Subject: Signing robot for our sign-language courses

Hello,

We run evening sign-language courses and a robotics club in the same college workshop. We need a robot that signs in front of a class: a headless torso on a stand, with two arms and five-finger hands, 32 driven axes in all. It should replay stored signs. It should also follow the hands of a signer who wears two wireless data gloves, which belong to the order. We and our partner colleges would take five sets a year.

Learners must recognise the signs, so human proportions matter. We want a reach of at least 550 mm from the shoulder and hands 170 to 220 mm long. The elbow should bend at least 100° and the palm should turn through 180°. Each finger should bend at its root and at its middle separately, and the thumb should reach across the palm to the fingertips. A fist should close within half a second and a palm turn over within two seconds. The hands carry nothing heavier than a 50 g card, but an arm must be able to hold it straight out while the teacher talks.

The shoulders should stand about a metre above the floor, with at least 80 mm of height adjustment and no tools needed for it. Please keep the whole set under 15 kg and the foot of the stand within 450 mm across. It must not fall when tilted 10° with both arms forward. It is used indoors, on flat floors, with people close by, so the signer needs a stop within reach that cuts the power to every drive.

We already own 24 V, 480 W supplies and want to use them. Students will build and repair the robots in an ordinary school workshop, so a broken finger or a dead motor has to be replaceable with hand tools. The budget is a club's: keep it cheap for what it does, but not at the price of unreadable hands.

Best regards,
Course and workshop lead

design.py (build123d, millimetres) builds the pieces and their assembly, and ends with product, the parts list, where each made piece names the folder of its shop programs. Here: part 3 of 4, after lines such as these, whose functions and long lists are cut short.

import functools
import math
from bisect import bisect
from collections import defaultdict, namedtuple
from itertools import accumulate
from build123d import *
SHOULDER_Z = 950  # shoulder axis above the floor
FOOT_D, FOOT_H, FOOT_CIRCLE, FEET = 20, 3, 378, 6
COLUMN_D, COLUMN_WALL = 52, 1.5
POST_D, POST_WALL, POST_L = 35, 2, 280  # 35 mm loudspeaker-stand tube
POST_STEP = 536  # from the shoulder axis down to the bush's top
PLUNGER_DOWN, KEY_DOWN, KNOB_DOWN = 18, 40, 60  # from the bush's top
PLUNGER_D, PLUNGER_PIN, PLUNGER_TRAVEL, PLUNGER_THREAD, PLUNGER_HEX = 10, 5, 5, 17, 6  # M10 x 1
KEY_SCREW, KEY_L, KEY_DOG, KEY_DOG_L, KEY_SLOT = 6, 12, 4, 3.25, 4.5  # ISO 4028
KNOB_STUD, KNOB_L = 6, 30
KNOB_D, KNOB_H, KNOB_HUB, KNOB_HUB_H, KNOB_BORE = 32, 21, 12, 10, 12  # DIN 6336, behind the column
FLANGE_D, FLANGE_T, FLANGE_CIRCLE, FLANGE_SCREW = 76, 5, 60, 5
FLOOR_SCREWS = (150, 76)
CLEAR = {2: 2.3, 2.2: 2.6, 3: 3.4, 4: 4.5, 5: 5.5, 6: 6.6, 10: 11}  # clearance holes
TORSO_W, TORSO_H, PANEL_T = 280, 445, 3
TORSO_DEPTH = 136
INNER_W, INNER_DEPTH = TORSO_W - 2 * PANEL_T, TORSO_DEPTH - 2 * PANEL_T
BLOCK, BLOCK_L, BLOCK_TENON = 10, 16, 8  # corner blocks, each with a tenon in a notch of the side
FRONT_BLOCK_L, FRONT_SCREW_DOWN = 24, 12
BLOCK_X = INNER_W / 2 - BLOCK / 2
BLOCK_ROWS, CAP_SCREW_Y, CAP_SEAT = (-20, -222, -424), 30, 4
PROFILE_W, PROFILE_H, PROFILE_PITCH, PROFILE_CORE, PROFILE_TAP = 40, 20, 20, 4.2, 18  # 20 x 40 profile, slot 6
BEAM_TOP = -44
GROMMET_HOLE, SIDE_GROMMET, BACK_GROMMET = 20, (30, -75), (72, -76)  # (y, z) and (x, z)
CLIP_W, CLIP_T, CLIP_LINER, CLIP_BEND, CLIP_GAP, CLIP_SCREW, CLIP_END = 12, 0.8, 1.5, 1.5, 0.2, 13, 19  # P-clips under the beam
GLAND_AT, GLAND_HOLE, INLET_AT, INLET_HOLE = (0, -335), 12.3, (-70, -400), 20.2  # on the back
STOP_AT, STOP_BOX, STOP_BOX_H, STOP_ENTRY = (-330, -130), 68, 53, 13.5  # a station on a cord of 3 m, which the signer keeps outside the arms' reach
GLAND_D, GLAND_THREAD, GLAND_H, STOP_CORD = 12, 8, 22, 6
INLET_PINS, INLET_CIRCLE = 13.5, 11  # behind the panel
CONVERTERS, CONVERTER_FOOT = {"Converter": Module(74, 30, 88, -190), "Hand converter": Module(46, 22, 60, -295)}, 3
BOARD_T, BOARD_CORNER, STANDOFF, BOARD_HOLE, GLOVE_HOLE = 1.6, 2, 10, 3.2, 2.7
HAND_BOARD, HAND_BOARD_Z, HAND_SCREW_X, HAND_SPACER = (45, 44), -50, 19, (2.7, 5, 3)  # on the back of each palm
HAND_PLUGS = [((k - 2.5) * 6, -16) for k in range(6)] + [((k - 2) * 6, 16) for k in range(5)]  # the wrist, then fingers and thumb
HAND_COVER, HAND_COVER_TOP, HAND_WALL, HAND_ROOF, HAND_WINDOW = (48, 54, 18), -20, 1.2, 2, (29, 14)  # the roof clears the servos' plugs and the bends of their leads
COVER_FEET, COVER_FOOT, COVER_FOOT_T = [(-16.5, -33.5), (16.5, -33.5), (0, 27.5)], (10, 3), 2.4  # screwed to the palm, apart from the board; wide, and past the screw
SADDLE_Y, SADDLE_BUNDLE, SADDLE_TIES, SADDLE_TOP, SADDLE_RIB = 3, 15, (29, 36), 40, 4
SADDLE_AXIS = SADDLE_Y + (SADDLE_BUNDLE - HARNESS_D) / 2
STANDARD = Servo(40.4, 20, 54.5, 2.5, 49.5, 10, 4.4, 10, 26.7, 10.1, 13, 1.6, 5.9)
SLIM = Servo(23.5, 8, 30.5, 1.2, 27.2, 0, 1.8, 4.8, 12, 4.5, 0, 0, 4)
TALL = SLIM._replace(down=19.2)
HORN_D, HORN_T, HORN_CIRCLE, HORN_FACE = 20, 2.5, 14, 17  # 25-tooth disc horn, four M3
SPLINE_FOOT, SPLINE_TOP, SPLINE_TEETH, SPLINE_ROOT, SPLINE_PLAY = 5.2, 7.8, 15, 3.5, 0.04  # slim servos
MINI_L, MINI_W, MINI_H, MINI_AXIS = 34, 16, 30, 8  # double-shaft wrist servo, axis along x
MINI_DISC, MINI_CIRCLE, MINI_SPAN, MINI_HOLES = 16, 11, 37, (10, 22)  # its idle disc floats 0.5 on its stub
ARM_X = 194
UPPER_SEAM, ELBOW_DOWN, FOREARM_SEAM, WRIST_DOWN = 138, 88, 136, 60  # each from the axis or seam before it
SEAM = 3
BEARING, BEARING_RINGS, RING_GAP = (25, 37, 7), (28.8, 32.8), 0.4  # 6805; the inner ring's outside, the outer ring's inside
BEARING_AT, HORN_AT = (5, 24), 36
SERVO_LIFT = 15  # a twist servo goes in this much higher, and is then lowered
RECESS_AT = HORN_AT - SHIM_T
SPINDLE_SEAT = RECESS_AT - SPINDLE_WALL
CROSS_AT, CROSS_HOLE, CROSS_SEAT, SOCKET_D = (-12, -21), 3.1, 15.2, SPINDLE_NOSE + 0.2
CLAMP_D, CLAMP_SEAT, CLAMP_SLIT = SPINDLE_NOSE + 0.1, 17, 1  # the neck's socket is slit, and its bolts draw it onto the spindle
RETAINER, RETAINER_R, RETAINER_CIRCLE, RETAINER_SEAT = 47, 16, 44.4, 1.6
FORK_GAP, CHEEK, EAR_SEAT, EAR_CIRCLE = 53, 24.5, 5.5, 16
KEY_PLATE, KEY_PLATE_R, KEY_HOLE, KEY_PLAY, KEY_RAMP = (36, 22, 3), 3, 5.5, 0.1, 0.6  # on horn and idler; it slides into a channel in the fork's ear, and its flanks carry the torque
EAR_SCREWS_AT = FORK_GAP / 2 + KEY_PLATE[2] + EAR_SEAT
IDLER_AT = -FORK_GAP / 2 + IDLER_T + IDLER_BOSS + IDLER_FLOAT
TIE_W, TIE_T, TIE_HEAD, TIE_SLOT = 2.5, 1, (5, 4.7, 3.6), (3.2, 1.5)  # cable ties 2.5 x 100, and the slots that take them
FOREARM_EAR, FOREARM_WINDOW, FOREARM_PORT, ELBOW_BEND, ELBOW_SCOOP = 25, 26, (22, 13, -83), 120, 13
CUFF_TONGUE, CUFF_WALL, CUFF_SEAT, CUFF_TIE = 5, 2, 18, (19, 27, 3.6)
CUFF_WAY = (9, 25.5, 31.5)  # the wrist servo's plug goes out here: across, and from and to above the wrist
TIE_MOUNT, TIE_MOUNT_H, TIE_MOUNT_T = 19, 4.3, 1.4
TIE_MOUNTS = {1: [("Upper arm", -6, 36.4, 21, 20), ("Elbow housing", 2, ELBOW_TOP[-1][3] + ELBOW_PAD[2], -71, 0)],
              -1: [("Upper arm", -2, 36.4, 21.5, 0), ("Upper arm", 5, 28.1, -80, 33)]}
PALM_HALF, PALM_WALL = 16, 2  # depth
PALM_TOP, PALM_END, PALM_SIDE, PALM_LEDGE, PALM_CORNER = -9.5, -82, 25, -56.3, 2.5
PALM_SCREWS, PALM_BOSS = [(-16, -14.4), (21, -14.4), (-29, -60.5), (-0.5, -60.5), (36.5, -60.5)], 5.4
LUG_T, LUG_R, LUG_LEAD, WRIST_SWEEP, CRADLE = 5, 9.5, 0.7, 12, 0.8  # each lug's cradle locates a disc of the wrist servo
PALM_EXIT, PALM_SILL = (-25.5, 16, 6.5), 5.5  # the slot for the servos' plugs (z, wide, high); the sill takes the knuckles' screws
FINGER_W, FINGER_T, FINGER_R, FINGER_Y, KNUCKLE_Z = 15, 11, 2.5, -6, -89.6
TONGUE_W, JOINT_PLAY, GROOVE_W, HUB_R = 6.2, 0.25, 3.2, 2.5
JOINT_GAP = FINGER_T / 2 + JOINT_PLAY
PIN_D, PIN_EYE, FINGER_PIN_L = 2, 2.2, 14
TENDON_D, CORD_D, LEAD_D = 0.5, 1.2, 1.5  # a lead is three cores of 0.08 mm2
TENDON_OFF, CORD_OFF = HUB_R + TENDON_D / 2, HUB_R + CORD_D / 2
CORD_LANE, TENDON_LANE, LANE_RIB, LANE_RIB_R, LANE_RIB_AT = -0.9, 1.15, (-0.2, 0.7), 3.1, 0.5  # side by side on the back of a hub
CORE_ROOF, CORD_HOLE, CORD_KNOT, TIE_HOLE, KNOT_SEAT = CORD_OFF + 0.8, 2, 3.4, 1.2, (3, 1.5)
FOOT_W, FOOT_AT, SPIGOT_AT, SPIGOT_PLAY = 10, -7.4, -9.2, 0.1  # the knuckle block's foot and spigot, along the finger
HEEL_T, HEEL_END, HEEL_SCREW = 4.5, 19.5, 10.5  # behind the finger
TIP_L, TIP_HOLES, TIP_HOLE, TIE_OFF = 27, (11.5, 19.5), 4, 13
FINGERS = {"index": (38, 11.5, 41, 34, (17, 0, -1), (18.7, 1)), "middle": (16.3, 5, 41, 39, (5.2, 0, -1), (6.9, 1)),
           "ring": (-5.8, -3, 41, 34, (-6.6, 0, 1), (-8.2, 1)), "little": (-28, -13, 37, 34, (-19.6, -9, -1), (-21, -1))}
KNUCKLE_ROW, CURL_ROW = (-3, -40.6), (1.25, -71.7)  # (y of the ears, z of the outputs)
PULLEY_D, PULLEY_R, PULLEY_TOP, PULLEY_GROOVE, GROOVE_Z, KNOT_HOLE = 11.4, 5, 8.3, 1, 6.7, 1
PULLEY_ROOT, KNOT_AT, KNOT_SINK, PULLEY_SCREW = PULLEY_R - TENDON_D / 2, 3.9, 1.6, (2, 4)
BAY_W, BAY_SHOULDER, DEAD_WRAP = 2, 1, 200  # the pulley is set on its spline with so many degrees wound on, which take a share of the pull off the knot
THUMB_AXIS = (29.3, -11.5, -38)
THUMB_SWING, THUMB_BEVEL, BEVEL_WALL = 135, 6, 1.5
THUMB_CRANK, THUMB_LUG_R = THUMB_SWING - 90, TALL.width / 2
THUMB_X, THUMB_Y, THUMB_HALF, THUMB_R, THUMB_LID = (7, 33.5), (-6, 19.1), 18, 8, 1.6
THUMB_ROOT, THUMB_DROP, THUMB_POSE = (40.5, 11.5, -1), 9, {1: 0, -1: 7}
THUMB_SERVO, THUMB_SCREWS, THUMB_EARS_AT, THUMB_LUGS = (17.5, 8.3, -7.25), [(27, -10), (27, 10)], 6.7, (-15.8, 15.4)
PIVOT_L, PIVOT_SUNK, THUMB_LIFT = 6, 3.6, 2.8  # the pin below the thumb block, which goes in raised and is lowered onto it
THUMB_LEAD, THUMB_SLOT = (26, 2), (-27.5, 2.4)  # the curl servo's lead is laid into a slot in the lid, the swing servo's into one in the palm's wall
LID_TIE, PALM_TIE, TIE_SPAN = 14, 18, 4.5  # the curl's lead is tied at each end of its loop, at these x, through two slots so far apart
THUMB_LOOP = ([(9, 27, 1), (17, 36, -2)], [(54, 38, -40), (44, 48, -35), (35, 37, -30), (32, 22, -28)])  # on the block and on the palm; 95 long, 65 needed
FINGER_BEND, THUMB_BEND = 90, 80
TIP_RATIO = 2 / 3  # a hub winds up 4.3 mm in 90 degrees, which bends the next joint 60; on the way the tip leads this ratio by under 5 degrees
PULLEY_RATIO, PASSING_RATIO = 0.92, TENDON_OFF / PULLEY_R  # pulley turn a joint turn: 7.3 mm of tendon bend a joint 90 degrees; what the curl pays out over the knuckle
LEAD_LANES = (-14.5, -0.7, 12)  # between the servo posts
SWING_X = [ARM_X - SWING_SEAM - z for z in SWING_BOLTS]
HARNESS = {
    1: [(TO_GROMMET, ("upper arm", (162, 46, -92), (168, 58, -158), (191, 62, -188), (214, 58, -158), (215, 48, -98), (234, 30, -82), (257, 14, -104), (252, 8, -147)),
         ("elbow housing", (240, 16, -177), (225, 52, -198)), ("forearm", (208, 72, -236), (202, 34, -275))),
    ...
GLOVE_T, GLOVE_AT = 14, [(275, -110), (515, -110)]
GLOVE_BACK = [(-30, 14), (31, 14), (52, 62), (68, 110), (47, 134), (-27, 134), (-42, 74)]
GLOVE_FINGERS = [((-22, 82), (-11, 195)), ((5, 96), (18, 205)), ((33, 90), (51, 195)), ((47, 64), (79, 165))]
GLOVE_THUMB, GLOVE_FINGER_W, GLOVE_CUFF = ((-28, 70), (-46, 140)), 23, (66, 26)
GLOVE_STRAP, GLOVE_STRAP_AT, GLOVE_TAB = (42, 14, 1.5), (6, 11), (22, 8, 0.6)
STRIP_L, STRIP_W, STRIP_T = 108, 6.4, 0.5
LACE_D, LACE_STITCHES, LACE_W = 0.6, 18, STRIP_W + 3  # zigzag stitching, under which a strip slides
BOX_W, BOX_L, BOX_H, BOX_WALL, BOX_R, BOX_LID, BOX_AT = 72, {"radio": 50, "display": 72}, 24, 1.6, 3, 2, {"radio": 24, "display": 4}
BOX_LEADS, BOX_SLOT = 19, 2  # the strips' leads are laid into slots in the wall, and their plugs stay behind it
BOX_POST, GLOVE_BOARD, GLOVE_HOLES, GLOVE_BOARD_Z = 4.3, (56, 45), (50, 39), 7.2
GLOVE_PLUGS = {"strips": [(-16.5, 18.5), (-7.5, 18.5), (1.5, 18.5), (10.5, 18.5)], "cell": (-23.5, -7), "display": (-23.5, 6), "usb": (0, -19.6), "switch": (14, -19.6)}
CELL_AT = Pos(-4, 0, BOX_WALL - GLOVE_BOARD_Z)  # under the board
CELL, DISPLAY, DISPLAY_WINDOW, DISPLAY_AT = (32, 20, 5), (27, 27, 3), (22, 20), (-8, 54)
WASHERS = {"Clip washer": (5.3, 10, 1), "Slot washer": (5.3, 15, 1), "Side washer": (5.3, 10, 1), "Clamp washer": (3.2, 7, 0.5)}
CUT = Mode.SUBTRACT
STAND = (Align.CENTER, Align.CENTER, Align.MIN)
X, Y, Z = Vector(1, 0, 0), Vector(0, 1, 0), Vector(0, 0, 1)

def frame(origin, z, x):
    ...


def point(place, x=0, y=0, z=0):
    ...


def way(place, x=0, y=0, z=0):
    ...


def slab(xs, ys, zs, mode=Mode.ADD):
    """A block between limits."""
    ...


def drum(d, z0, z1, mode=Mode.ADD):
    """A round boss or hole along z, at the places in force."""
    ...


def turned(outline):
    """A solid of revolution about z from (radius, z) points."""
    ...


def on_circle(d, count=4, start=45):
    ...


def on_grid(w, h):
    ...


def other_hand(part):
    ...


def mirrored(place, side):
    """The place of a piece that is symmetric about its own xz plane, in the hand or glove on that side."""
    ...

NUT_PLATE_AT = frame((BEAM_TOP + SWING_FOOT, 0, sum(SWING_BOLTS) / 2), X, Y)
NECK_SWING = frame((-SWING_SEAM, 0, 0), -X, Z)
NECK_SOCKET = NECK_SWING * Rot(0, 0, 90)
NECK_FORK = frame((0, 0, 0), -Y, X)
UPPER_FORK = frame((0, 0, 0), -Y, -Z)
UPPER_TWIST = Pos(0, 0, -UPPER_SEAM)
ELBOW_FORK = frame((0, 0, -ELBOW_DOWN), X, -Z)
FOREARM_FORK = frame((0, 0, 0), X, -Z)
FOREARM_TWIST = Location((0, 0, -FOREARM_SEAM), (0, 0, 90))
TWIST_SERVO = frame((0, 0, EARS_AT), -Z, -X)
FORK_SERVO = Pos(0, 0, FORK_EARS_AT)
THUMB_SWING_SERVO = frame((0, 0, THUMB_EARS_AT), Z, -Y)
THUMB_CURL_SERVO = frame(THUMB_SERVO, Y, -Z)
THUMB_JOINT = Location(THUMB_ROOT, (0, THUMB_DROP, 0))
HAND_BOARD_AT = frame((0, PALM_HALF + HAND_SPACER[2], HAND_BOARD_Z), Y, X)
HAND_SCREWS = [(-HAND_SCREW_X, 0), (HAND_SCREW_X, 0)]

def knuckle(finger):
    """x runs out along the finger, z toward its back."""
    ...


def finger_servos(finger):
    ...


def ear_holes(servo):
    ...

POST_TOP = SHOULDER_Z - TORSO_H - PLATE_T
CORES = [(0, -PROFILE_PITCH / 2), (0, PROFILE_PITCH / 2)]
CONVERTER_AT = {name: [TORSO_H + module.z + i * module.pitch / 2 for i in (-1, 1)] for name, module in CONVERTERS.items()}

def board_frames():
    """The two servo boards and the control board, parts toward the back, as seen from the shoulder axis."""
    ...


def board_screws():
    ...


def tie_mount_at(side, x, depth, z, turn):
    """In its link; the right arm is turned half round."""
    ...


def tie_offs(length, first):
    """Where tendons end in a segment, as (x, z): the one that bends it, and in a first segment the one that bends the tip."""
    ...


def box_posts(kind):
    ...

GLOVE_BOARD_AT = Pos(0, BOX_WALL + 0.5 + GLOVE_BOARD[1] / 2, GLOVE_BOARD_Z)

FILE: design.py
def make_tie_mount():
    with BuildPart() as mount:
        with BuildSketch():
            RectangleRounded(TIE_MOUNT, TIE_MOUNT, 1)
        extrude(amount=TIE_MOUNT_T)
        Box(TIE_MOUNT - 7, TIE_MOUNT - 7, TIE_MOUNT_H, align=STAND)
        with PolarLocations(0, 2, angular_range=180):
            slab((-TIE_MOUNT, TIE_MOUNT), (-2, 2), (TIE_MOUNT_T, TIE_MOUNT_H - 1.2), CUT)
        drum(6, TIE_MOUNT_T, TIE_MOUNT_H, CUT)
    return mount.part


def make_harness_tie():
    """Closed about z round harness and post, with its tail cut off."""
    r = SADDLE_BUNDLE / 2
    with BuildPart() as tie:
        with BuildSketch():
            Circle(r + TIE_T)
            Rectangle(r + TIE_T, r + TIE_T, align=Align.MAX)
            Circle(r, mode=CUT)
            Rectangle(r, r, align=Align.MAX, mode=CUT)
        extrude(amount=TIE_W / 2, both=True)
        with BuildSketch(Plane.XZ.offset(r)), Locations((-r - TIE_T / 2, 0)):
            RectangleRounded(*TIE_HEAD[:2], 1)
        extrude(amount=TIE_HEAD[2])
    return tie.part


def make_stop_box():
    """The station's box; the cord comes in from +y."""
    with BuildPart() as box:
        with BuildSketch():
            RectangleRounded(STOP_BOX, STOP_BOX, 5)
        extrude(amount=STOP_BOX_H)
        fillet(box.edges().group_by(Axis.Z)[-1], 2)
        with Locations((0, 0, STOP_BOX_H)):
            drum(22, -13, 0, CUT)
            with Locations(*on_grid(STOP_BOX - 13, STOP_BOX - 13)):
                drum(6, -1.5, 0, CUT)
        with Locations(frame((0, STOP_BOX / 2, STOP_ENTRY), Y, X)):
            drum(GLAND_D, -GLAND_THREAD - 3, 0, CUT)
    return box.part


def make_stop_button():
    return turned([(0, -13), (11, -13), (11, 0), (14.7, 0), (14.7, 11), (9.1, 11), (9.1, 2), (0, 2)])


def make_stop_head():
    return turned([(0, 7), (9, 7), (9, 20), (20, 20), (20, 30), (17, 36), (10, 39), (0, 39)])


def make_inlet():
    with BuildPart() as inlet:
        add(turned([(0, -8.5), (10, -8.5), (10, -2.5), (12, -2.5), (12, 0), (10, 0), (10, 13), (8.5, 13), (8.5, 0), (0, 0)]))
        with Locations(*on_circle(INLET_CIRCLE)):
            drum(2, -INLET_PINS, 9)
    return inlet.part


def make_converter(module):
    """A potted step-down module in a finned case with two feet."""
    half = module.side / 2
    with BuildPart() as converter:
        with BuildSketch():
            RectangleRounded(module.pitch + 14, 30, 4)
            with GridLocations(module.pitch, 0, 2, 1):
                Circle(CLEAR[5] / 2, mode=CUT)
        extrude(amount=CONVERTER_FOOT)
        slab((-half, half), (-half, half), (0, module.height))
        with GridLocations(0, 7, 1, module.side // 7):
            slab((-half, half), (-2, 2), (module.height - 9, module.height), CUT)
    return converter.part


def pad(outline, radius, high=GLOVE_T):
    with BuildPart() as cushion:
        extrude(outline, amount=high)
        fillet(cushion.edges().group_by(Axis.Z)[-1] + cushion.edges().group_by(Axis.Z)[0], radius)
    return cushion.part


@functools.cache
def make_right_glove():
    strap_at = GLOVE_T - GLOVE_STRAP[2] - GLOVE_TAB[2]
    with BuildSketch() as back:
        Polygon(*GLOVE_BACK, align=None)
        fillet(back.vertices(), 14)
    with BuildSketch() as cuff:
        RectangleRounded(*GLOVE_CUFF, 7, align=(Align.CENTER, Align.MIN))
    with BuildPart() as glove:
        add(pad(back.sketch, 5.5))
        add(pad(cuff.sketch, 4, strap_at))
        for root, tip in (*GLOVE_FINGERS, GLOVE_THUMB):
            with BuildSketch() as finger:
                SlotCenterPoint((Vector(root) + Vector(tip)) / 2, tip, GLOVE_FINGER_W)
            add(pad(finger.sketch, 6.2))
        with BuildSketch(Plane.XY.offset(strap_at - 1)), Locations(GLOVE_STRAP_AT):  # the wrist strap and its tab
            RectangleRounded(*GLOVE_STRAP[:2], 4)
        extrude(amount=1 + GLOVE_STRAP[2])
        with BuildSketch(Plane.XY.offset(strap_at + GLOVE_STRAP[2])), Locations((GLOVE_STRAP_AT[0] + 6, GLOVE_STRAP_AT[1])):
            Ellipse(GLOVE_TAB[0] / 2, GLOVE_TAB[1] / 2)
        extrude(amount=GLOVE_TAB[2])
        with BuildSketch(Plane.XZ), Locations((0, GLOVE_T / 2)):
            SlotOverall(GLOVE_CUFF[0] - 16, 5)
        extrude(amount=-100, mode=CUT)
    return glove.part


def make_left_glove():
    return other_hand(make_right_glove())


def block(w, l, h):
    with BuildPart() as piece:
        Box(w, l, h, align=STAND)
    return piece.part


# ---------------------------------------------------------------- Where each copy sits, what it moves with, and when it goes in

places, bodies = defaultdict(list), defaultdict(list)
joins, joints, couples, drives, tools, cables, order = [], [], [], [], [], [], []
TORSO = Pos(0, 0, SHOULDER_Z)
SIDES = {1: "left", -1: "right"}  # the robot's own; its left arm is at +x
SERVO_OF = {"shoulder": (10, 90), "arm": (4, 120), "wrist": (0.9, 160), "slim": (0.35, 300)}  # stall torque in N m, working speed
BRAID = "black fabric"  # tendons and elastic return cords
DUTY = 1 / 3  # share of the stall torque that a servo gives for good


def xyz(v):
    return [round(c, 5) for c in v]


def copy(name, place, body="frame"):
    places[name].append(place)
    bodies[body].append(label := f"{name}-{len(places[name])}")
    return label


def put(what, direction=None, travel=0):
    step = {"put": [what] if isinstance(what, str) else list(what)}
    return step if direction is None else {**step, "from": xyz(direction), "travel": travel}


def along(what, *moves):
    return {**put(what), "path": [xyz(move) for move in moves]}


def group(name, steps, direction=None, travel=0):
    return [{"group": name, "steps": steps}, put("@" + name, direction, travel)]


def fasten(name, spots, body="frame", travel=40):
    """Screws or nuts that all come in along their own z."""
    return put([copy(name, spot, body) for spot in spots], way(spots[0], z=1), travel)


def hinge(name, on, moves, place, axis, limits=None):
    joints.append({"name": name, "type": "hinge", "on": on, "moves": moves, "at": xyz(place.position), "axis": xyz(axis), **({"range": limits} if limits else {})})


def drive(joint, by, kind, gain=1.0, ratio=1.0, **more):
    stall, speed = SERVO_OF[kind]
    drives.append({"joint": joint, "by": by, "rated": round(stall * gain * DUTY, 3), "peak": round(stall * gain, 2), "speed": round(speed / ratio), **more})


def servo(name, place, fixed, moving):
    return [copy(f"{name} servo case", place, fixed), copy(f"{name} servo output", place, moving)]


def bearing(name, place, fixed, moving):
    return [copy(f"{name} outer ring", place, fixed), copy(f"{name} inner ring", place, moving)]


def cable(d, finish, *runs):
    """runs: (body, frame, points); a point is (x, y, z), or that and the cable's direction there."""
    marks = [(body, point(place, *p[:3]), way(place, *p[3:]) if p[3:] else None) for body, place, points in runs for p in points]
    through = []
    for k, (body, at, heading) in enumerate(marks):
        before, after = marks[max(k - 1, 0)][1], marks[min(k + 1, len(marks) - 1)][1]
        mean = sum((v.normalized() for v in (at - before, after - at) if v.length), Vector())
        through.append([body, xyz(at), xyz((mean if heading is None else heading).normalized())])
    cables.append({"d": d, "finish": finish, "through": through})


def small_tie(body, place, wide, high):
    """A cable tie round a single lead, about z; it is drawn as a cord."""
    r, straight = min(wide, high) / 2, abs(wide - high) / 2
    half = [(straight, -r, 0, 1, 0, 0), (straight + r, 0, 0, 0, 1, 0), *([(straight, r, 0, -1, 0, 0)] if straight else [])]
    marks = half + [tuple(-v for v in mark) for mark in half]
    cable(TIE_T, "black plastic", (body, place * Rot(0, 0, 90 * (high > wide)), [*marks, marks[0]]))

def turning_joint(name, housing, place, socket, fixed, moving, kind, window=True):
    """Steps that fit spindle, bearings and servo into a housing, and the servo's two copies.
    The bearings are pressed first. The spindle's recess then centres the servo, a shim sets its height, and its ears are screwed down last."""
    up, seat = way(place, z=1), place * TWIST_SERVO
    motor = servo(kind.title(), seat, fixed, moving)
    spindle, shim = copy("Spindle", socket, moving), copy("Horn shim", place * Pos(0, 0, RECESS_AT), moving)
    lower, upper = (bearing("Main bearing", place * Pos(0, 0, z), fixed, moving) for z in BEARING_AT)
    spacer = copy("Bearing spacer", place * Pos(0, 0, BEARING_AT[0] + BEARING[2]), fixed)
    joins.extend([rings[k], seat_, "press"] for rings in (lower, upper) for k, seat_ in enumerate((housing, spindle)))
    cap = place * frame((0, 0, BEARING_AT[0]), -Z, X)
    return motor, [
        *group(name + " spindle", [put(spindle), put(upper, -up, 65), put(spacer, -up, 60), put(lower, -up, 45)], -up, 70),
        put(copy("Retainer", cap, fixed), -up, 40),
        fasten("Cover screw", [cap * Pos(x, y, RETAINER_SEAT) for x, y in on_circle(RETAINER_CIRCLE)], fixed),
        *(along(what, up * lift, way(place, x=1) * 70) if window else put(what, up, 40) for what, lift in ((shim, SERVO_LIFT + 5), (motor, SERVO_LIFT))),
        fasten("Spindle screw", [place * frame((x, y, SPINDLE_SEAT), -Z, X) for x, y in on_circle(HORN_CIRCLE)], moving, 70),
        fasten("Servo screw", [seat * frame((x, y, 0), -Z, X) for x, y in ear_holes(STANDARD)], fixed, 130),
        put(copy("Thrust collar", place * Pos(0, 0, -SEAM / 2), moving), -up, 40)]


def cross_nuts(socket, body, seat=CROSS_SEAT):
    return fasten("Cross nut", [socket * frame((0, seat, z), Y, X) for z in CROSS_AT], body, 30)


def cross_bolts(socket, body, name="Cross bolt", seat=CROSS_SEAT):
    return fasten(name, [socket * frame((0, -seat, z), -Y, X) for z in CROSS_AT], body, 65)


def forked_joint(housing, place, fork, fixed, moving, kind):
    """Steps that fit servo, idler bearing, idler and both key plates to the inner link, and the servo's two copies."""
    out, seat = way(place, z=1), place * FORK_SERVO
    motor = servo(kind.title(), seat, fixed, moving)
    rings = bearing("Idler bearing", place * Pos(0, 0, IDLER_AT), fixed, moving)
    idler = copy("Idler", place * Pos(0, 0, -FORK_GAP / 2), moving)
    joins.append([rings[0], housing, "press"])
    steps = [put(motor, out, 55), fasten("Servo screw", [seat * Pos(x, y, STANDARD.ear_t) for x, y in ear_holes(STANDARD)], fixed),
             put(rings, -out, 20), put(idler, -out, 20)]
    for plate in (fork * turn * Pos(0, 0, FORK_GAP / 2) for turn in (Rot(), Rot(180, 0, 0))):
        steps += [fasten("Key plate", [plate], moving, 20), fasten("Key plate screw", [plate * Pos(x, y, KEY_PLATE[2]) for x, y in on_circle(HORN_CIRCLE)], moving)]
    return motor, steps


def ear_screws(fork, body):
    return [fasten("Horn screw", [fork * turn * Pos(x, y, EAR_SCREWS_AT) for x, y in on_circle(EAR_CIRCLE, start=0)], body) for turn in (Rot(), Rot(180, 0, 0))]


def tie_mounts(side, link, holder, place, body):
    mounts = [copy("Tie mount", place * tie_mount_at(side, *at), body) for name, *at in TIE_MOUNTS[side] if name == link]
    joins.extend([mount, holder, "glue"] for mount in mounts)
    return [put(mounts, -Y, 15)] if mounts else []


def lead_mount_at(side):
    """Behind the upper arm's ear, on the flat that the other arm has in front; it holds the lift servo's lead near the lift axis."""
    return tie_mount_at(-side, *TIE_MOUNTS[-side][0][1:])


def tendon_drive(name, place, fixed, wound, limits, toward):
    """A slim servo with its pulley, whose tendon leaves one flank (wound: 1 or -1) on the tangent toward a point.
    Gives the servo's two copies, the steps, and the tendon's runs from its knot to that flank."""
    moving, out, tooth = name + " pulley", way(place, z=1), 360 / SPLINE_TEETH
    x, y, _ = point(place.inverse(), *toward)
    leaves = math.degrees(math.atan2(y, x) + wound * math.acos(PULLEY_R / math.hypot(x, y)))
    clocked = place * Rot(0, 0, tooth * round((leaves + wound * DEAD_WRAP) / tooth))
    motor, pulley = servo("Finger", place, fixed, moving), copy("Tendon pulley", clocked, moving)
    hinge(moving, fixed, moving, place, out * wound, limits)
    on_drum = lambda angle: (*Vector(PULLEY_R, 0, GROOVE_Z).rotate(Axis.Z, angle), *(-Y * wound).rotate(Axis.Z, angle))
    anchor = [(KNOT_AT, 0, z, 0, 0, -1) for z in (PULLEY_TOP + TENDON_D, GROOVE_Z + PULLEY_GROOVE / 2)]
    runs = [(moving, clocked, [*anchor, *(on_drum(-wound * angle) for angle in range(30, DEAD_WRAP - 15, 50))]), (fixed, place, [on_drum(leaves)])]
    return motor, [put(motor, out, 35), fasten("Finger servo screw", [place * Pos(x, y, SLIM.ear_t) for x, y in ear_holes(SLIM)], fixed),
                   put(pulley, out, 15), fasten("Pulley screw", [place * Pos(0, 0, PULLEY_TOP)], moving, 15)], runs


def digit(root, holder, holder_body, parts, bend=0):
    """Pins the segments (piece, body, length) one to the next, on the bench; gives their frames and the steps."""
    frames, steps, place = [], [], root
    for k, (piece, body, length) in enumerate(parts):
        place = place * Rot(0, bend * TIP_RATIO ** k, 0)
        label = copy(piece, place, body)
        pin = copy("Finger pin", place * frame((0, -FINGER_PIN_L / 2, 0), Y, X), holder_body)
        joins.append([pin, holder, "press"])
        steps += [put(label, way(place, x=1), 20), put(pin, way(place, y=1), 20)]
        frames.append(place)
        holder, holder_body, place = label, body, place * Pos(length, 0, 0)
    return frames, steps


def knot(x, z):
    return [(x, 0, z), (x, FINGER_W / 2 - KNOT_SEAT[1] / 2, z, 0, 1, 0)]


def bending(part, place):
    """A tendon's way under a segment's hub to its knot in that segment."""
    piece, body, length = part
    end = [(TIP_HOLES[1], 0, -TENDON_OFF, 1, 0, 0)] if piece == "Fingertip" else knot(*tie_offs(length, False)[0])
    return body, place, [(JOINT_GAP, 0, -TENDON_OFF, 1, 0, 0), *end]


def crossing(part, place, lane=TENDON_LANE):
    """A tendon's way over a segment's hub, and down through it to the next joint."""
    _, body, length = part
    return body, place, [(0, lane, TENDON_OFF, 1, 0, 0), (length - JOINT_GAP, 0, -TENDON_OFF, 1, 0, 0)]


def return_cord(holder_body, root, depth, parts, frames, root_lane=CORD_LANE):
    """The elastic cord over all hubs of a digit, tied at about 4 N: 12 N mm at each joint, against 8 N mm of a finger's weight."""
    cable(CORD_D, BRAID, (holder_body, root, [(depth, 0, CORD_KNOT, 1, 0, 0), (-JOINT_GAP, 0, CORD_KNOT, 1, 0, 0)]),
          *((body, place, [*((x, CORD_LANE if k else root_lane, CORD_OFF, 1, 0, 0) for x in (-HUB_R, 0)), (TIP_HOLES[1], CORD_LANE, CORD_OFF, 1, 0, 0)])
            for k, ((_, body, _), place) in enumerate(zip(parts, frames))))


def build_hand(side, hand):
    """Gives the steps that build a hand."""
    who, palm_body = SIDES[side], f"{SIDES[side]} palm"
    spot = lambda place: hand * mirrored(place, side)
    at = lambda *points: [(side * p[0], *p[1:3], *((side * p[3], *p[4:]) if p[3:] else ())) for p in points]
    palm, board = copy(f"{who.title()} palm", hand, palm_body), hand * HAND_BOARD_AT
    steps, fingers = [put(palm)], []
    exit_z, behind, sockets = PALM_EXIT[0], PALM_HALF - PALM_WALL - 2.5, HAND_PLUGS[::-1]
    lanes = [(k - 4) * LEAD_D for k in range(9)]

    def to_socket(x, y):
        """Under the cover, from the palm's slot to a socket; the way to the far row is beside the harness's plug."""
        beside, high = math.copysign(HAND_WINDOW[0] / 2, x), BOARD_T + 7
        far = [(beside, j * HAND_WINDOW[1] / 2, high - abs(x) / 3, 0, 1, 0) for j in (-1, 1)] if y > 0 else []
        return palm_body, board, [*far, (x, y - 3, high), (x, y, BOARD_T + 1, 0, 0, -1)]

    def lead(*points):
        """A servo's lead, behind the upper row and out through the back of the palm."""
        x = lanes.pop()
        cable(LEAD_D, "black rubber", (palm_body, hand, at(*points, (x, PALM_HALF - 1, exit_z, 0, 1, 0), (x, PALM_HALF + 8, exit_z))), to_socket(*sockets.pop(0)))

    for finger, (_, _, first, middle, (first_x, _, first_side), (curl_x, curl_side)) in FINGERS.items():
        name, root = f"{who} {finger}", spot(knuckle(finger))
        parts = [("First segment" if first == FINGERS["index"][2] else "Short first segment", name + " first", first),
                 ("Middle segment" if middle == FINGERS["index"][3] else "Long middle segment", name + " middle", middle), ("Fingertip", name + " tip", TIP_L)]
        block_ = copy("Knuckle block", root, palm_body)
        frames, pinned = digit(root, block_, palm_body, parts)
        fingers += [*group(name, [put(block_), *pinned], way(root, x=1), 20), fasten("Cover screw", [root * frame((FOOT_AT + HEEL_T, 0, HEEL_SCREW), X, Y)], palm_body, 20)]
        lane = min(LEAD_LANES, key=lambda x: abs(x - curl_x))
        lead((first_x, KNUCKLE_ROW[0] + SLIM.down + 0.8, KNUCKLE_ROW[1]), (first_x * 0.7, behind, KNUCKLE_ROW[1] + 6))
        lead((curl_x + math.copysign(SLIM.width / 2 + 0.8, lane - curl_x), behind, CURL_ROW[1] + 15), (lane, behind, CURL_ROW[1] + 21), (lane, behind, KNUCKLE_ROW[1]))
        for joint, on, (_, moves, _), place, limit in zip(("knuckle", "curl", "tip"), (palm_body, parts[0][1], parts[1][1]), parts, frames, (FINGER_BEND, FINGER_BEND, FINGER_BEND * TIP_RATIO)):
            hinge(f"{name} {joint}", on, moves, place, way(place, y=1), [0, limit])
        ways = ([(palm_body, root, [(SPIGOT_AT, 0, 0.5 - TENDON_OFF), (-JOINT_GAP, 0, -TENDON_OFF, 1, 0, 0)]), bending(parts[0], frames[0])],
                [(palm_body, root, [(SPIGOT_AT, TENDON_LANE, 0), (-JOINT_GAP, TENDON_LANE, CORD_KNOT - CORD_HOLE - TENDON_D / 2)]), crossing(parts[0], frames[0]), bending(parts[1], frames[1])])
        for k, (joint, local, leaves) in enumerate(zip(("knuckle", "curl"), finger_servos(finger), (first_side, curl_side))):
            place = spot(local)
            motor, fitted, wrap = tendon_drive(f"{name} {joint}", place, palm_body, side * leaves, [-k * FINGER_BEND * PASSING_RATIO, FINGER_BEND * PULLEY_RATIO], point(root, SPIGOT_AT))
            steps += fitted
            # The curl's pulley also pays out what the knuckle's hub winds up; the couple names the curl's share only
            couples.append({"follows": f"{name} {joint} pulley", "drive": f"{name} {joint}", "ratio": PULLEY_RATIO, "cable": True})
            drive(f"{name} {joint}", motor, "slim", TENDON_OFF / PULLEY_R, PULLEY_RATIO, **({"with": f"{name} knuckle"} if k else {}))
            cable(TENDON_D, BRAID, *wrap, *ways[k])
        couples.append({"follows": f"{name} tip", "drive": f"{name} curl", "ratio": TIP_RATIO, "cable": True})
        cable(TENDON_D, BRAID, (parts[0][1], frames[0], [p[:3] for p in knot(*tie_offs(first, True)[1])[::-1]]), crossing(parts[1], frames[1]), bending(parts[2], frames[2]))
        return_cord(palm_body, root, SPIGOT_AT, parts, frames)

    name, thumb = f"{who} thumb", Pos(THUMB_AXIS)
    block_body, swing_seat, curl_seat, root = name + " block", spot(thumb * THUMB_SWING_SERVO), spot(thumb * THUMB_CURL_SERVO), spot(thumb * THUMB_JOINT)
    axis = hand * Pos(side * THUMB_AXIS[0], *THUMB_AXIS[1:])
    block_ = copy(f"{who.title()} thumb block", axis, block_body)
    swing = [copy("Thumb servo case", swing_seat, palm_body), copy("Thumb servo output", spot(thumb * Location((0, 0, THUMB_EARS_AT), (0, 0, THUMB_CRANK))), block_body)]
    pivot = copy("Thumb pivot", axis * Pos(0, 0, PALM_LEDGE - THUMB_AXIS[2] - PIVOT_SUNK), palm_body)
    joins.append([pivot, palm, "press"])
    hinge(name + " swing", palm_body, block_body, axis, -Z * side, [0, THUMB_SWING])
    drive(name + " swing", swing, "slim")
    parts, bend = [("Middle segment", name + " first", FINGERS["index"][3]), ("Fingertip", name + " tip", TIP_L)], THUMB_POSE[side]
    frames, pinned = digit(root, block_, block_body, parts, bend)
    hinge(name + " curl", block_body, parts[0][1], frames[0], way(root, y=1), [-bend, THUMB_BEND - bend])
    hinge(name + " tip", parts[0][1], parts[1][1], frames[1], way(root, y=1), [-bend * TIP_RATIO, (THUMB_BEND - bend) * TIP_RATIO])
    mouth = (-JOINT_GAP - 5, side * 1.6, -2.4)
    motor, fitted, wrap = tendon_drive(name + " curl", curl_seat, block_body, -side, [-bend * PULLEY_RATIO, (THUMB_BEND - bend) * PULLEY_RATIO], point(root, *mouth))
    couples.extend([{"follows": name + " tip", "drive": name + " curl", "ratio": TIP_RATIO, "cable": True},
                    {"follows": name + " curl pulley", "drive": name + " curl", "ratio": PULLEY_RATIO, "cable": True}])
    drive(name + " curl", motor, "slim", TENDON_OFF / PULLEY_R, PULLEY_RATIO)
    cable(TENDON_D, BRAID, *wrap, (block_body, root, [mouth, (-JOINT_GAP, 0, -TENDON_OFF)]), bending(parts[0], frames[0]))
    cable(TENDON_D, BRAID, (block_body, root, [(x, side * 0.4, CORD_KNOT - 0.6, 1, 0, 0) for x in (-JOINT_GAP - 5, -JOINT_GAP)]),
          crossing(parts[0], frames[0], side * TENDON_LANE), bending(parts[1], frames[1]))
    return_cord(block_body, root, -JOINT_GAP - 5, parts, frames, side * CORD_LANE)
    lead((PALM_SIDE + 0.8, THUMB_AXIS[1] + 14, THUMB_SLOT[0], -1, 0, 0), (PALM_SIDE - PALM_WALL, THUMB_AXIS[1] + 16, THUMB_SLOT[0]), (PALM_SIDE - 7, behind, THUMB_SLOT[0] - 1), (8, behind, exit_z - 1))
    on_palm, on_lid, (hole_x, hole_z) = PALM_HALF + 1, THUMB_Y[1] + THUMB_LID + LEAD_D / 2, THUMB_LEAD
    notch = lambda dz: [(x, on_palm, exit_z + dz, -1, 0, 0) for x in (HAND_COVER[0] / 2, PALM_TIE - 2)]
    cable(LEAD_D, "black rubber", (block_body, axis, at((THUMB_SERVO[0] + SLIM.width / 2 + 0.8, 0, hole_z), (hole_x + 1, 8, hole_z), (hole_x + 1, THUMB_Y[1], hole_z, 0, 1, 0),
                                                        (hole_x - 4, on_lid + 2, hole_z, -1, 0, 0), (LID_TIE, on_lid, hole_z, -1, 0, 0), *THUMB_LOOP[0])),
          (palm_body, hand, at(*THUMB_LOOP[1], *notch(-1), (9, PALM_HALF + 9, exit_z))), to_socket(*sockets.pop(0)))
    small_tie(block_body, axis * frame((side * LID_TIE, THUMB_Y[1] + THUMB_LID, hole_z), X, Z), TIE_SPAN, THUMB_LID + LEAD_D + TIE_T)
    small_tie(palm_body, hand * frame((side * PALM_TIE, PALM_HALF, exit_z), X, Z), TIE_SPAN, 2 * PALM_WALL + TIE_T)  # it grips the wrist's lead too
    way_out = sum(CUFF_WAY[1:]) / 2
    cable(2, "black rubber", (f"{who} cuff", hand, at((MINI_H / 2 - 2, 0, way_out - 1, 1, 0, 0), (25, 3, way_out - 1), (25, 22, 16))),
          (palm_body, hand, at((27, 32, -4), (32, 22, exit_z + 6), *notch(1), (8, PALM_HALF + 9, exit_z + 1))), to_socket(*sockets.pop(0)))
    lid = axis * frame((0, THUMB_Y[1] + THUMB_LID / 2, 0), -Y * side, X * side)
    steps += [*fingers, put(pivot, Z, 60), put(swing, Z, 60), fasten("Finger servo screw", [swing_seat * Pos(*ear_holes(TALL)[0], TALL.ear_t)], palm_body, 50),
              *group(name, [put(block_), *fitted, *pinned, put(copy("Thumb lid", lid, block_body), Y, 15),
                            fasten("Cover screw", [axis * frame((side * x, THUMB_Y[1] + THUMB_LID, z), Y, X) for x, z in THUMB_SCREWS], block_body)])[:1],
              along("@" + name, Z * THUMB_LIFT, (X * side * 30).rotate(Axis.Z, side * THUMB_CRANK)),
              fasten("Thumb screw", [axis * Pos(0, 0, THUMB_HALF)], block_body),
              put(copy("Palm cover", hand * frame((0, PALM_WALL / 2 - PALM_HALF, 0), -Y * side, X * side), palm_body), -Y, 20),
              fasten("Cover screw", [hand * frame((side * x, -PALM_HALF, z), -Y, X) for x, z in PALM_SCREWS], palm_body),
              fasten("Hand spacer", [board * Pos(x, y, -HAND_SPACER[2]) for x, y in HAND_SCREWS], palm_body, 15),
              fasten("Hand board", [board], palm_body, 25), fasten("Hand screw", [board * Pos(x, y, BOARD_T) for x, y in HAND_SCREWS], palm_body)]
    cover, ties = copy("Hand cover", board, palm_body), [copy("Harness tie", board * Pos(0, SADDLE_AXIS, z), palm_body) for z in SADDLE_TIES]
    joins.extend([tie, cover, "tie"] for tie in ties)  # drawn tight once the harness is plugged in
    steps += [put(cover, Y, 25), fasten("Hand screw", [board * Pos(x, y, COVER_FOOT_T - HAND_SPACER[2]) for x, y in COVER_FEET], palm_body), {**put(ties), "in_place": "tied"}]
    tools.append({"on": palm, "at": xyz(point(hand, 0, -PALM_HALF - 10, PALM_END)), "payload_kg": 0.05})
    return steps


def housing_screws(side):
    """Steps that bolt a swing housing to the beam from below. The screw beside each harness carries its clip; the others' washers bridge the beam's slot."""
    clipped = {(SWING_X[0], PROFILE_PITCH / 2): -Y, **({(SWING_X[1], PROFILE_PITCH / 2): X} if len(HARNESS[side]) > 1 else {})}
    steps, heads = [], []
    for x, y in ((x, y) for x in SWING_X for _, y in CORES):
        spot, washer = TORSO * frame((side * x, y, BEAM_TOP - PROFILE_H), -Z, clipped.get((x, y), X)), "Slot washer"
        if (x, y) in clipped:
            steps.append(put([copy(name, spot * Pos(-CLIP_SCREW, 0, 0)) for name in ("Clip band", "Clip liner")], -Z, 20))
            spot, washer = spot * Pos(0, 0, 2 * CLIP_T + CLIP_GAP), "Clip washer"
        steps.append(fasten(washer, [spot]))
        heads.append(spot * Pos(0, 0, WASHERS[washer][2]))
    return [*steps, fasten("Housing screw", heads)]


def build_arm(side):
    """Fits the swing unit to the beam; gives the steps that hang the arm on it later."""
    who = SIDES[side]
    neck_body, upper_body, elbow_body, fore_body, cuff_body, palm_body = (f"{who} {link}" for link in ("neck", "upper arm", "elbow housing", "forearm", "cuff", "palm"))
    shoulder = TORSO * Location((side * ARM_X, 0, 0), (0, 0, 90 - 90 * side))
    swing, seam = shoulder * NECK_SWING, shoulder * UPPER_TWIST
    elbow = seam * Pos(0, 0, -ELBOW_DOWN)
    low_seam = elbow * Pos(0, 0, -FOREARM_SEAM)
    hand = Pos(point(low_seam, z=-WRIST_DOWN))
    housing, neck, upper = copy("Swing housing", swing), copy("Neck", shoulder, neck_body), copy("Upper arm", shoulder, upper_body)
    elbow_housing, forearm, cuff = copy("Elbow housing", seam, elbow_body), copy("Forearm", elbow, fore_body), copy("Cuff", low_seam, cuff_body)

    socket, lift_fork, elbow_fork = shoulder * NECK_SOCKET, shoulder * UPPER_FORK, elbow * FOREARM_FORK
    motor, steps = turning_joint(who + " swing", housing, swing, socket, "frame", neck_body, "shoulder", window=False)
    nut_plate = put(copy("Nut plate", swing * NUT_PLATE_AT), -way(swing, z=1), 50)
    order.extend([*group(who + " swing unit", [put(housing), nut_plate, *steps], Z, 90), *housing_screws(side)])
    hinge(who + " swing", "frame", neck_body, shoulder, -X, [-90, 180])
    drive(who + " swing", motor, "shoulder")

    motor, steps = forked_joint(neck, shoulder * NECK_FORK, lift_fork, neck_body, upper_body, "shoulder")
    hung = [put(neck), cross_nuts(socket, neck_body, CLAMP_SEAT), *steps]
    hinge(who + " lift", neck_body, upper_body, shoulder, -Y * side, [0, 180])
    drive(who + " lift", motor, "shoulder")

    motor, steps = turning_joint(who + " upper twist", upper, seam, seam, upper_body, elbow_body, "arm")
    lead_mount = copy("Tie mount", shoulder * lead_mount_at(side), upper_body)
    joins.append([lead_mount, upper, "glue"])
    steps += [*tie_mounts(side, "Upper arm", upper, shoulder, upper_body), put(lead_mount, Y, 15)]
    hung += [*group(who + " upper arm unit", [put(upper), *steps], -Z, 80), *ear_screws(lift_fork, upper_body)]
    hinge(who + " upper twist", upper_body, elbow_body, seam, -Z * side, [-90, 90])
    drive(who + " upper twist", motor, "arm")

    motor, steps = forked_joint(elbow_housing, seam * ELBOW_FORK, elbow_fork, elbow_body, fore_body, "arm")
    steps += tie_mounts(side, "Elbow housing", elbow_housing, seam, elbow_body)
    hung += [*group(who + " elbow unit", [put(elbow_housing), cross_nuts(seam, elbow_body), *steps], -Z, 35), cross_bolts(seam, elbow_body)]
    hinge(who + " elbow", elbow_body, fore_body, elbow, -X, [0, ELBOW_BEND])
    drive(who + " elbow", motor, "arm")

    motor, steps = turning_joint(who + " forearm twist", forearm, elbow * FOREARM_TWIST, low_seam, fore_body, cuff_body, "arm")
    hung += [*group(who + " forearm unit", [put(forearm), *steps], -Z, 60), *ear_screws(elbow_fork, fore_body)]
    hinge(who + " forearm twist", fore_body, cuff_body, low_seam, -Z * side, [-30, 180])
    drive(who + " forearm twist", motor, "arm")

    wrist = hand * frame((0, 0, 0), X, Y)
    motor = servo("Wrist", wrist, cuff_body, palm_body)
    ends = (wrist, wrist * Rot(0, 180, 0))
    hung += [*group(who + " cuff unit", [put(cuff), cross_nuts(low_seam, cuff_body), put(motor, -Z, 40),
                                         *(fasten("Wrist servo screw", [end * Pos(i * MINI_HOLES[0] / 2, MINI_HOLES[1], CUFF_SEAT) for i in (-1, 1)], cuff_body, 20) for end in ends)], -Z, 35),
             cross_bolts(low_seam, cuff_body), *group(who + " hand", build_hand(side, hand), -Z, 30),
             *(fasten("Wrist screw", [end * Pos(x, y, MINI_SPAN / 2 + LUG_T) for x, y in on_circle(MINI_CIRCLE)], palm_body, 15) for end in ends)]
    hinge(who + " wrist", cuff_body, palm_body, hand, -X, [-80, 80])
    drive(who + " wrist", motor, "wrist")
    return [*group(who + " arm", hung, X * side, 40), cross_bolts(socket, neck_body, "Clamp washer", CLAMP_SEAT),
            cross_bolts(socket, neck_body, "Clamp bolt", CLAMP_SEAT + WASHERS["Clamp washer"][2])]


def build_stand():
    base, column = copy("Base", Pos(0, 0, FOOT_H)), copy("Column", Pos(0, 0, FOOT_H))
    feet = [copy("Foot", Pos(x, y, FOOT_H)) for x, y in on_circle(FOOT_CIRCLE, FEET, 30)]
    flange, post = copy("Flange", Pos(0, 0, POST_TOP - FLANGE_T)), copy("Post", Pos(0, 0, POST_TOP - POST_L))
    top = SHOULDER_Z - POST_STEP
    bush, stud_end = copy("Post bush", Pos(0, 0, top)), frame((0, POST_D / 2 + KNOB_L, top - KNOB_DOWN), Y, X)
    stud, knob = copy("Knob stud", stud_end), copy("Star knob", stud_end * Pos(0, 0, 1 - KNOB_BORE))
    seat = frame((0, POST_D / 2 + 0.5 + PLUNGER_THREAD, top - PLUNGER_DOWN), Y, X)
    plunger = [copy("Plunger body", seat), copy("Plunger pin", seat, "plunger pin")]
    joints.append({"name": "plunger", "type": "slide", "on": "frame", "moves": "plunger pin", "at": xyz(seat.position), "axis": [0, 1, 0], "range": [0, PLUNGER_TRAVEL], "holds_by": plunger})
    joins.extend([[base, column, "weld"], [flange, post, "weld"], *([foot, base, "glue"] for foot in feet)])  # MIG fillets; self-adhesive feet
    joins.extend([[stud, knob, "glue"], [bush, column, "glue"]])  # high-strength thread locker; epoxy
    order.extend([*group("stand", [put(base), put(column, Z, 20), put(feet, -Z, 10)]), put(bush, Z, 90),
                  *group("post", [put(flange), put(post, -Z, 20)], Z, 220),
                  fasten("Key screw", [frame((POST_D / 2 - 3 + KEY_L, 0, top - KEY_DOWN), X, Y)]),
                  *group("plunger", [put(plunger), put(copy("Plunger nut", frame((0, COLUMN_D / 2, top - PLUNGER_DOWN), Y, X)), -Y, 20)], Y, 30),
                  *group("knob", [put(stud), put(knob, Y, 15)], Y, 30)])


def build_torso():
    bottom = TORSO * Pos(0, 0, -TORSO_H)
    plate, spine, beam = copy("Torso plate", Pos(0, 0, POST_TOP)), copy("Spine", bottom), copy("Shoulder beam", TORSO * Pos(0, 0, BEAM_TOP - PROFILE_H / 2))
    floor = copy("Floor panel", bottom)
    order.extend([*group("spine", [put(plate), put(floor, Z, 10), fasten("Floor screw", [bottom * Pos(x, y, PANEL_T) for x, y in on_grid(*FLOOR_SCREWS)]),
                                   put(spine, Z, 20), fasten("Spine screw", [frame((x, y, POST_TOP), -Z, X) for x, y in CORES])], Z, 20),
                  *(along(copy("Flange screw", frame((x, y, POST_TOP - FLANGE_T), -Z, X)), -Z * 30, Vector(x, y) * 7) for x, y in on_circle(FLANGE_CIRCLE, start=0)),
                  *(put(copy(name, TORSO * frame((side * PROFILE_H / 2, 0, module.z), X * side, Z)), X * side, 20) for name, module in CONVERTERS.items() for side in SIDES),
                  *(fasten(name, [bottom * frame((side * (PROFILE_H / 2 + CONVERTER_FOOT), 0, z), X * side, Y) for feet in CONVERTER_AT.values() for z in feet], travel=50)
                    for side, name in ((1, "Beam screw"), (-1, "Converter nut"))),
                  put(beam, Z, 20), fasten("Slot washer", [TORSO * Pos(x, y, BEAM_TOP) for x, y in CORES]),
                  fasten("Beam screw", [TORSO * Pos(x, y, BEAM_TOP + WASHERS["Slot washer"][2]) for x, y in CORES])])
    arms = [step for side in SIDES for step in build_arm(side)]

    front = copy("Front panel", TORSO * frame((0, -INNER_DEPTH / 2, 0), -Y, X))
    steps = [put(front)]
    for name, place, spots in zip(("Servo board", "Servo board", "Control board"), (*board_frames()[0].values(), board_frames()[1]), board_screws()):
        spots = [TORSO * spot for spot in spots]
        steps += [fasten("Standoff", [spot * Pos(0, 0, -STANDOFF) for spot in spots]), fasten("Panel screw", [spot * frame((0, 0, -STANDOFF - PANEL_T), -Z, X) for spot in spots]),
                  put(copy(name, TORSO * place), Y, 20), fasten("Board screw", [spot * Pos(0, 0, BOARD_T) for spot in spots])]
    for side in SIDES:  # the blocks are solvent-cemented, each to one panel; all panels come off by screws
        wall = TORSO * frame((side * INNER_W / 2 + (side - 1) * PANEL_T / 2, 0, 0), X, Y)
        outer = lambda y, z, washer=0: TORSO * frame((side * (TORSO_W / 2 + washer), y, z), X * side, Y)
        sheet, grommet = copy("Side panel", wall), copy("Grommet", outer(*SIDE_GROMMET))
        inner = [copy("Corner block", TORSO * frame((side * BLOCK_X, INNER_DEPTH / 2 - BLOCK, z), Y, X * side)) for z in BLOCK_ROWS]
        inner += [copy("Corner block", TORSO * frame((side * BLOCK_X, j * CAP_SCREW_Y, -BLOCK), Z, X * side)) for j in (-1, 1)]
        blocks = [copy("Front block", TORSO * frame((side * BLOCK_X, (BLOCK - INNER_DEPTH - side * BLOCK) / 2, z), Y * side, X * side)) for z in BLOCK_ROWS]
        joins.extend([*([sheet, other, "glue"] for other in inner), *([front, other, "glue"] for other in blocks), [grommet, sheet, "snap"]])
        order.extend([*group(f"{SIDES[side]} side", [put(sheet), put(inner + blocks, -X * side, 20), put(grommet, X * side, 15),
                                                     fasten("Front screw", [outer((BLOCK - INNER_DEPTH) / 2, z - FRONT_SCREW_DOWN) for z in BLOCK_ROWS])], X * side, 40),
                      *(fasten(name, [outer(y, BEAM_TOP - PROFILE_H / 2, lift) for _, y in CORES]) for name, lift in (("Side washer", 0), ("Side screw", WASHERS["Side washer"][2])))])
    order.extend([*group("front", steps, -Y, 50), *arms])

    halves = [copy("Cap half", TORSO * Rot(0, 0, angle)) for angle in (0, 180)]
    joins.append([*halves, "glue"])
    back = TORSO * frame((0, TORSO_DEPTH / 2, 0), -Y, X)
    outside = lambda at, y=TORSO_DEPTH / 2, z=Y: TORSO * frame((at[0], y, at[1]), z, X)
    sheet, grommet, inside_y = copy("Back panel", back), copy("Grommet", outside(BACK_GROMMET)), INNER_DEPTH / 2
    joins.append([grommet, sheet, "snap"])
    order.extend([*group("cap", [put(halves[0]), put(halves[1], -X, 20)], Z, 50),
                  fasten("Cap screw", [TORSO * Pos(x, y, CAP_SEAT) for x, y in on_grid(2 * BLOCK_X, 2 * CAP_SCREW_Y)], travel=80),
                  *group("back", [put(sheet), put(grommet, Y, 15), fasten("Gland", [outside(GLAND_AT)]), fasten("Gland nut", [outside(GLAND_AT, inside_y, -Y)]),
                                  put(copy("Inlet", outside(INLET_AT, inside_y)), -Y, 25), fasten("Inlet nut", [outside(INLET_AT)])], Y, 60),
                  fasten("Back screw", [outside((side * BLOCK_X, z)) for side in SIDES for z in BLOCK_ROWS])])


def build_stop_station():
    lying = Pos(*STOP_AT, 0)
    top = lying * Pos(0, 0, STOP_BOX_H)
    box, button, head = copy("Stop box", lying), copy("Stop button", top), copy("Stop head", top, "stop head")
    joints.append({"name": "stop", "type": "slide", "on": "frame", "moves": "stop head", "at": xyz(top.position), "axis": [0, 0, -1], "range": [0, 5], "holds_by": [head, button]})
    order.extend(group("stop station", [put([box, button, head]), fasten("Gland", [lying * frame((0, STOP_BOX / 2, STOP_ENTRY), Y, X)])], Z, 50))
    return box

def build_glove(kind, hand, side, at):
    lying = Pos(*at, 0)
    glove, top = copy(f"{hand} glove", lying), lying * Pos(0, 0, GLOVE_T)
    starts = [frame((side * a[0], a[1], 0), Z, Vector(side * (b[0] - a[0]), b[1] - a[1])) for a, b in GLOVE_FINGERS]
    strips = [copy("Bend strip", top * start * Pos((Vector(b) - Vector(a)).length - STRIP_L / 2, 0, 0)) for start, (a, b) in zip(starts, GLOVE_FINGERS)]
    case = top * Pos(0, BOX_AT[kind], 0)
    board = case * GLOVE_BOARD_AT
    box, lid = copy(f"{kind.title()} box", case), copy(f"{kind.title()} lid", case * Pos(0, 0, BOX_H))
    cell = copy("Cell", board * CELL_AT)
    joins.extend([*([strip, glove, "glue"] for strip in strips), [box, glove, "glue"]])  # a strip is stuck at its root only, and slides under its lacing as the finger bends
    lid_steps = [put(lid, Z, 15)]
    if kind == "display":
        display = copy("Display", case * Pos(*DISPLAY_AT, BOX_H - DISPLAY[2]))
        joins.append([display, lid, "glue"])
        lid_steps = group("display lid", [put(lid), put(display, -Z, 10)], Z, 15)
    order.extend(group(f"{hand.lower()} glove", [
        put(glove), put(strips, Z, 10), put(box, Z, 10), put(cell, Z, 30), put(copy("Glove board", board), Z, 25),
        fasten("Glove screw", [board * Pos(x, y, BOARD_T) for x, y in on_grid(*GLOVE_HOLES)]), *lid_steps,
        fasten("Glove screw", [case * Pos(x, y, BOX_H + BOX_LID) for x, y in box_posts(kind)])], Z, 50))
    for start, (a, b), (x, y), colour in zip(starts, GLOVE_FINGERS, GLOVE_PLUGS["strips"][::side], ("white", "orange", "green", "red")):
        tail, wall, high = (Vector(b) - Vector(a)).length - STRIP_L, BOX_L[kind], BOX_LEADS
        corner = [(side * (BOX_W / 2 + 2), wall + 4, 6)] if a[0] > BOX_W / 2 else []
        cable(1.5, f"{colour} plastic", ("frame", top * start, [(tail, 0, 0.8)]), ("frame", case, [*corner, (x, wall + 5, high - 3), (x, wall - 1, high, 0, -1, 0)]),
              ("frame", board, [(x, y, BOARD_T + 1, 0, 0, -1)]))
        pitch = STRIP_L / LACE_STITCHES / 2
        cable(LACE_D, BRAID, ("frame", top * start, [(tail + k * pitch, (1, 0, -1, 0)[k % 4] * LACE_W / 2, k % 2 * (STRIP_T + LACE_D)) for k in range(2 * LACE_STITCHES + 1)]))
    x, y = GLOVE_PLUGS["cell"]
    for i, colour in ((-1, "red"), (1, "black")):
        cable(1, f"{colour} plastic", ("frame", board, [(CELL_AT.position.X - CELL[0] / 2, 3 * i, -1.8), (-GLOVE_BOARD[0] / 2 - 1, y + i, -2.5), (-GLOVE_BOARD[0] / 2 - 3.5, y + i, 2),
                                                        (x - 3, y + i, 9), (x, y + i, BOARD_T + 1, 0, 0, -1)]))
    if kind == "display":
        cable(2, "red plastic", ("frame", case, [(DISPLAY_AT[0] - DISPLAY[0] / 2, DISPLAY_AT[1] - 10, BOX_H - 2)]), ("frame", board, [(*GLOVE_PLUGS["display"], BOARD_T + 1, 0, 0, -1)]))
    return glove
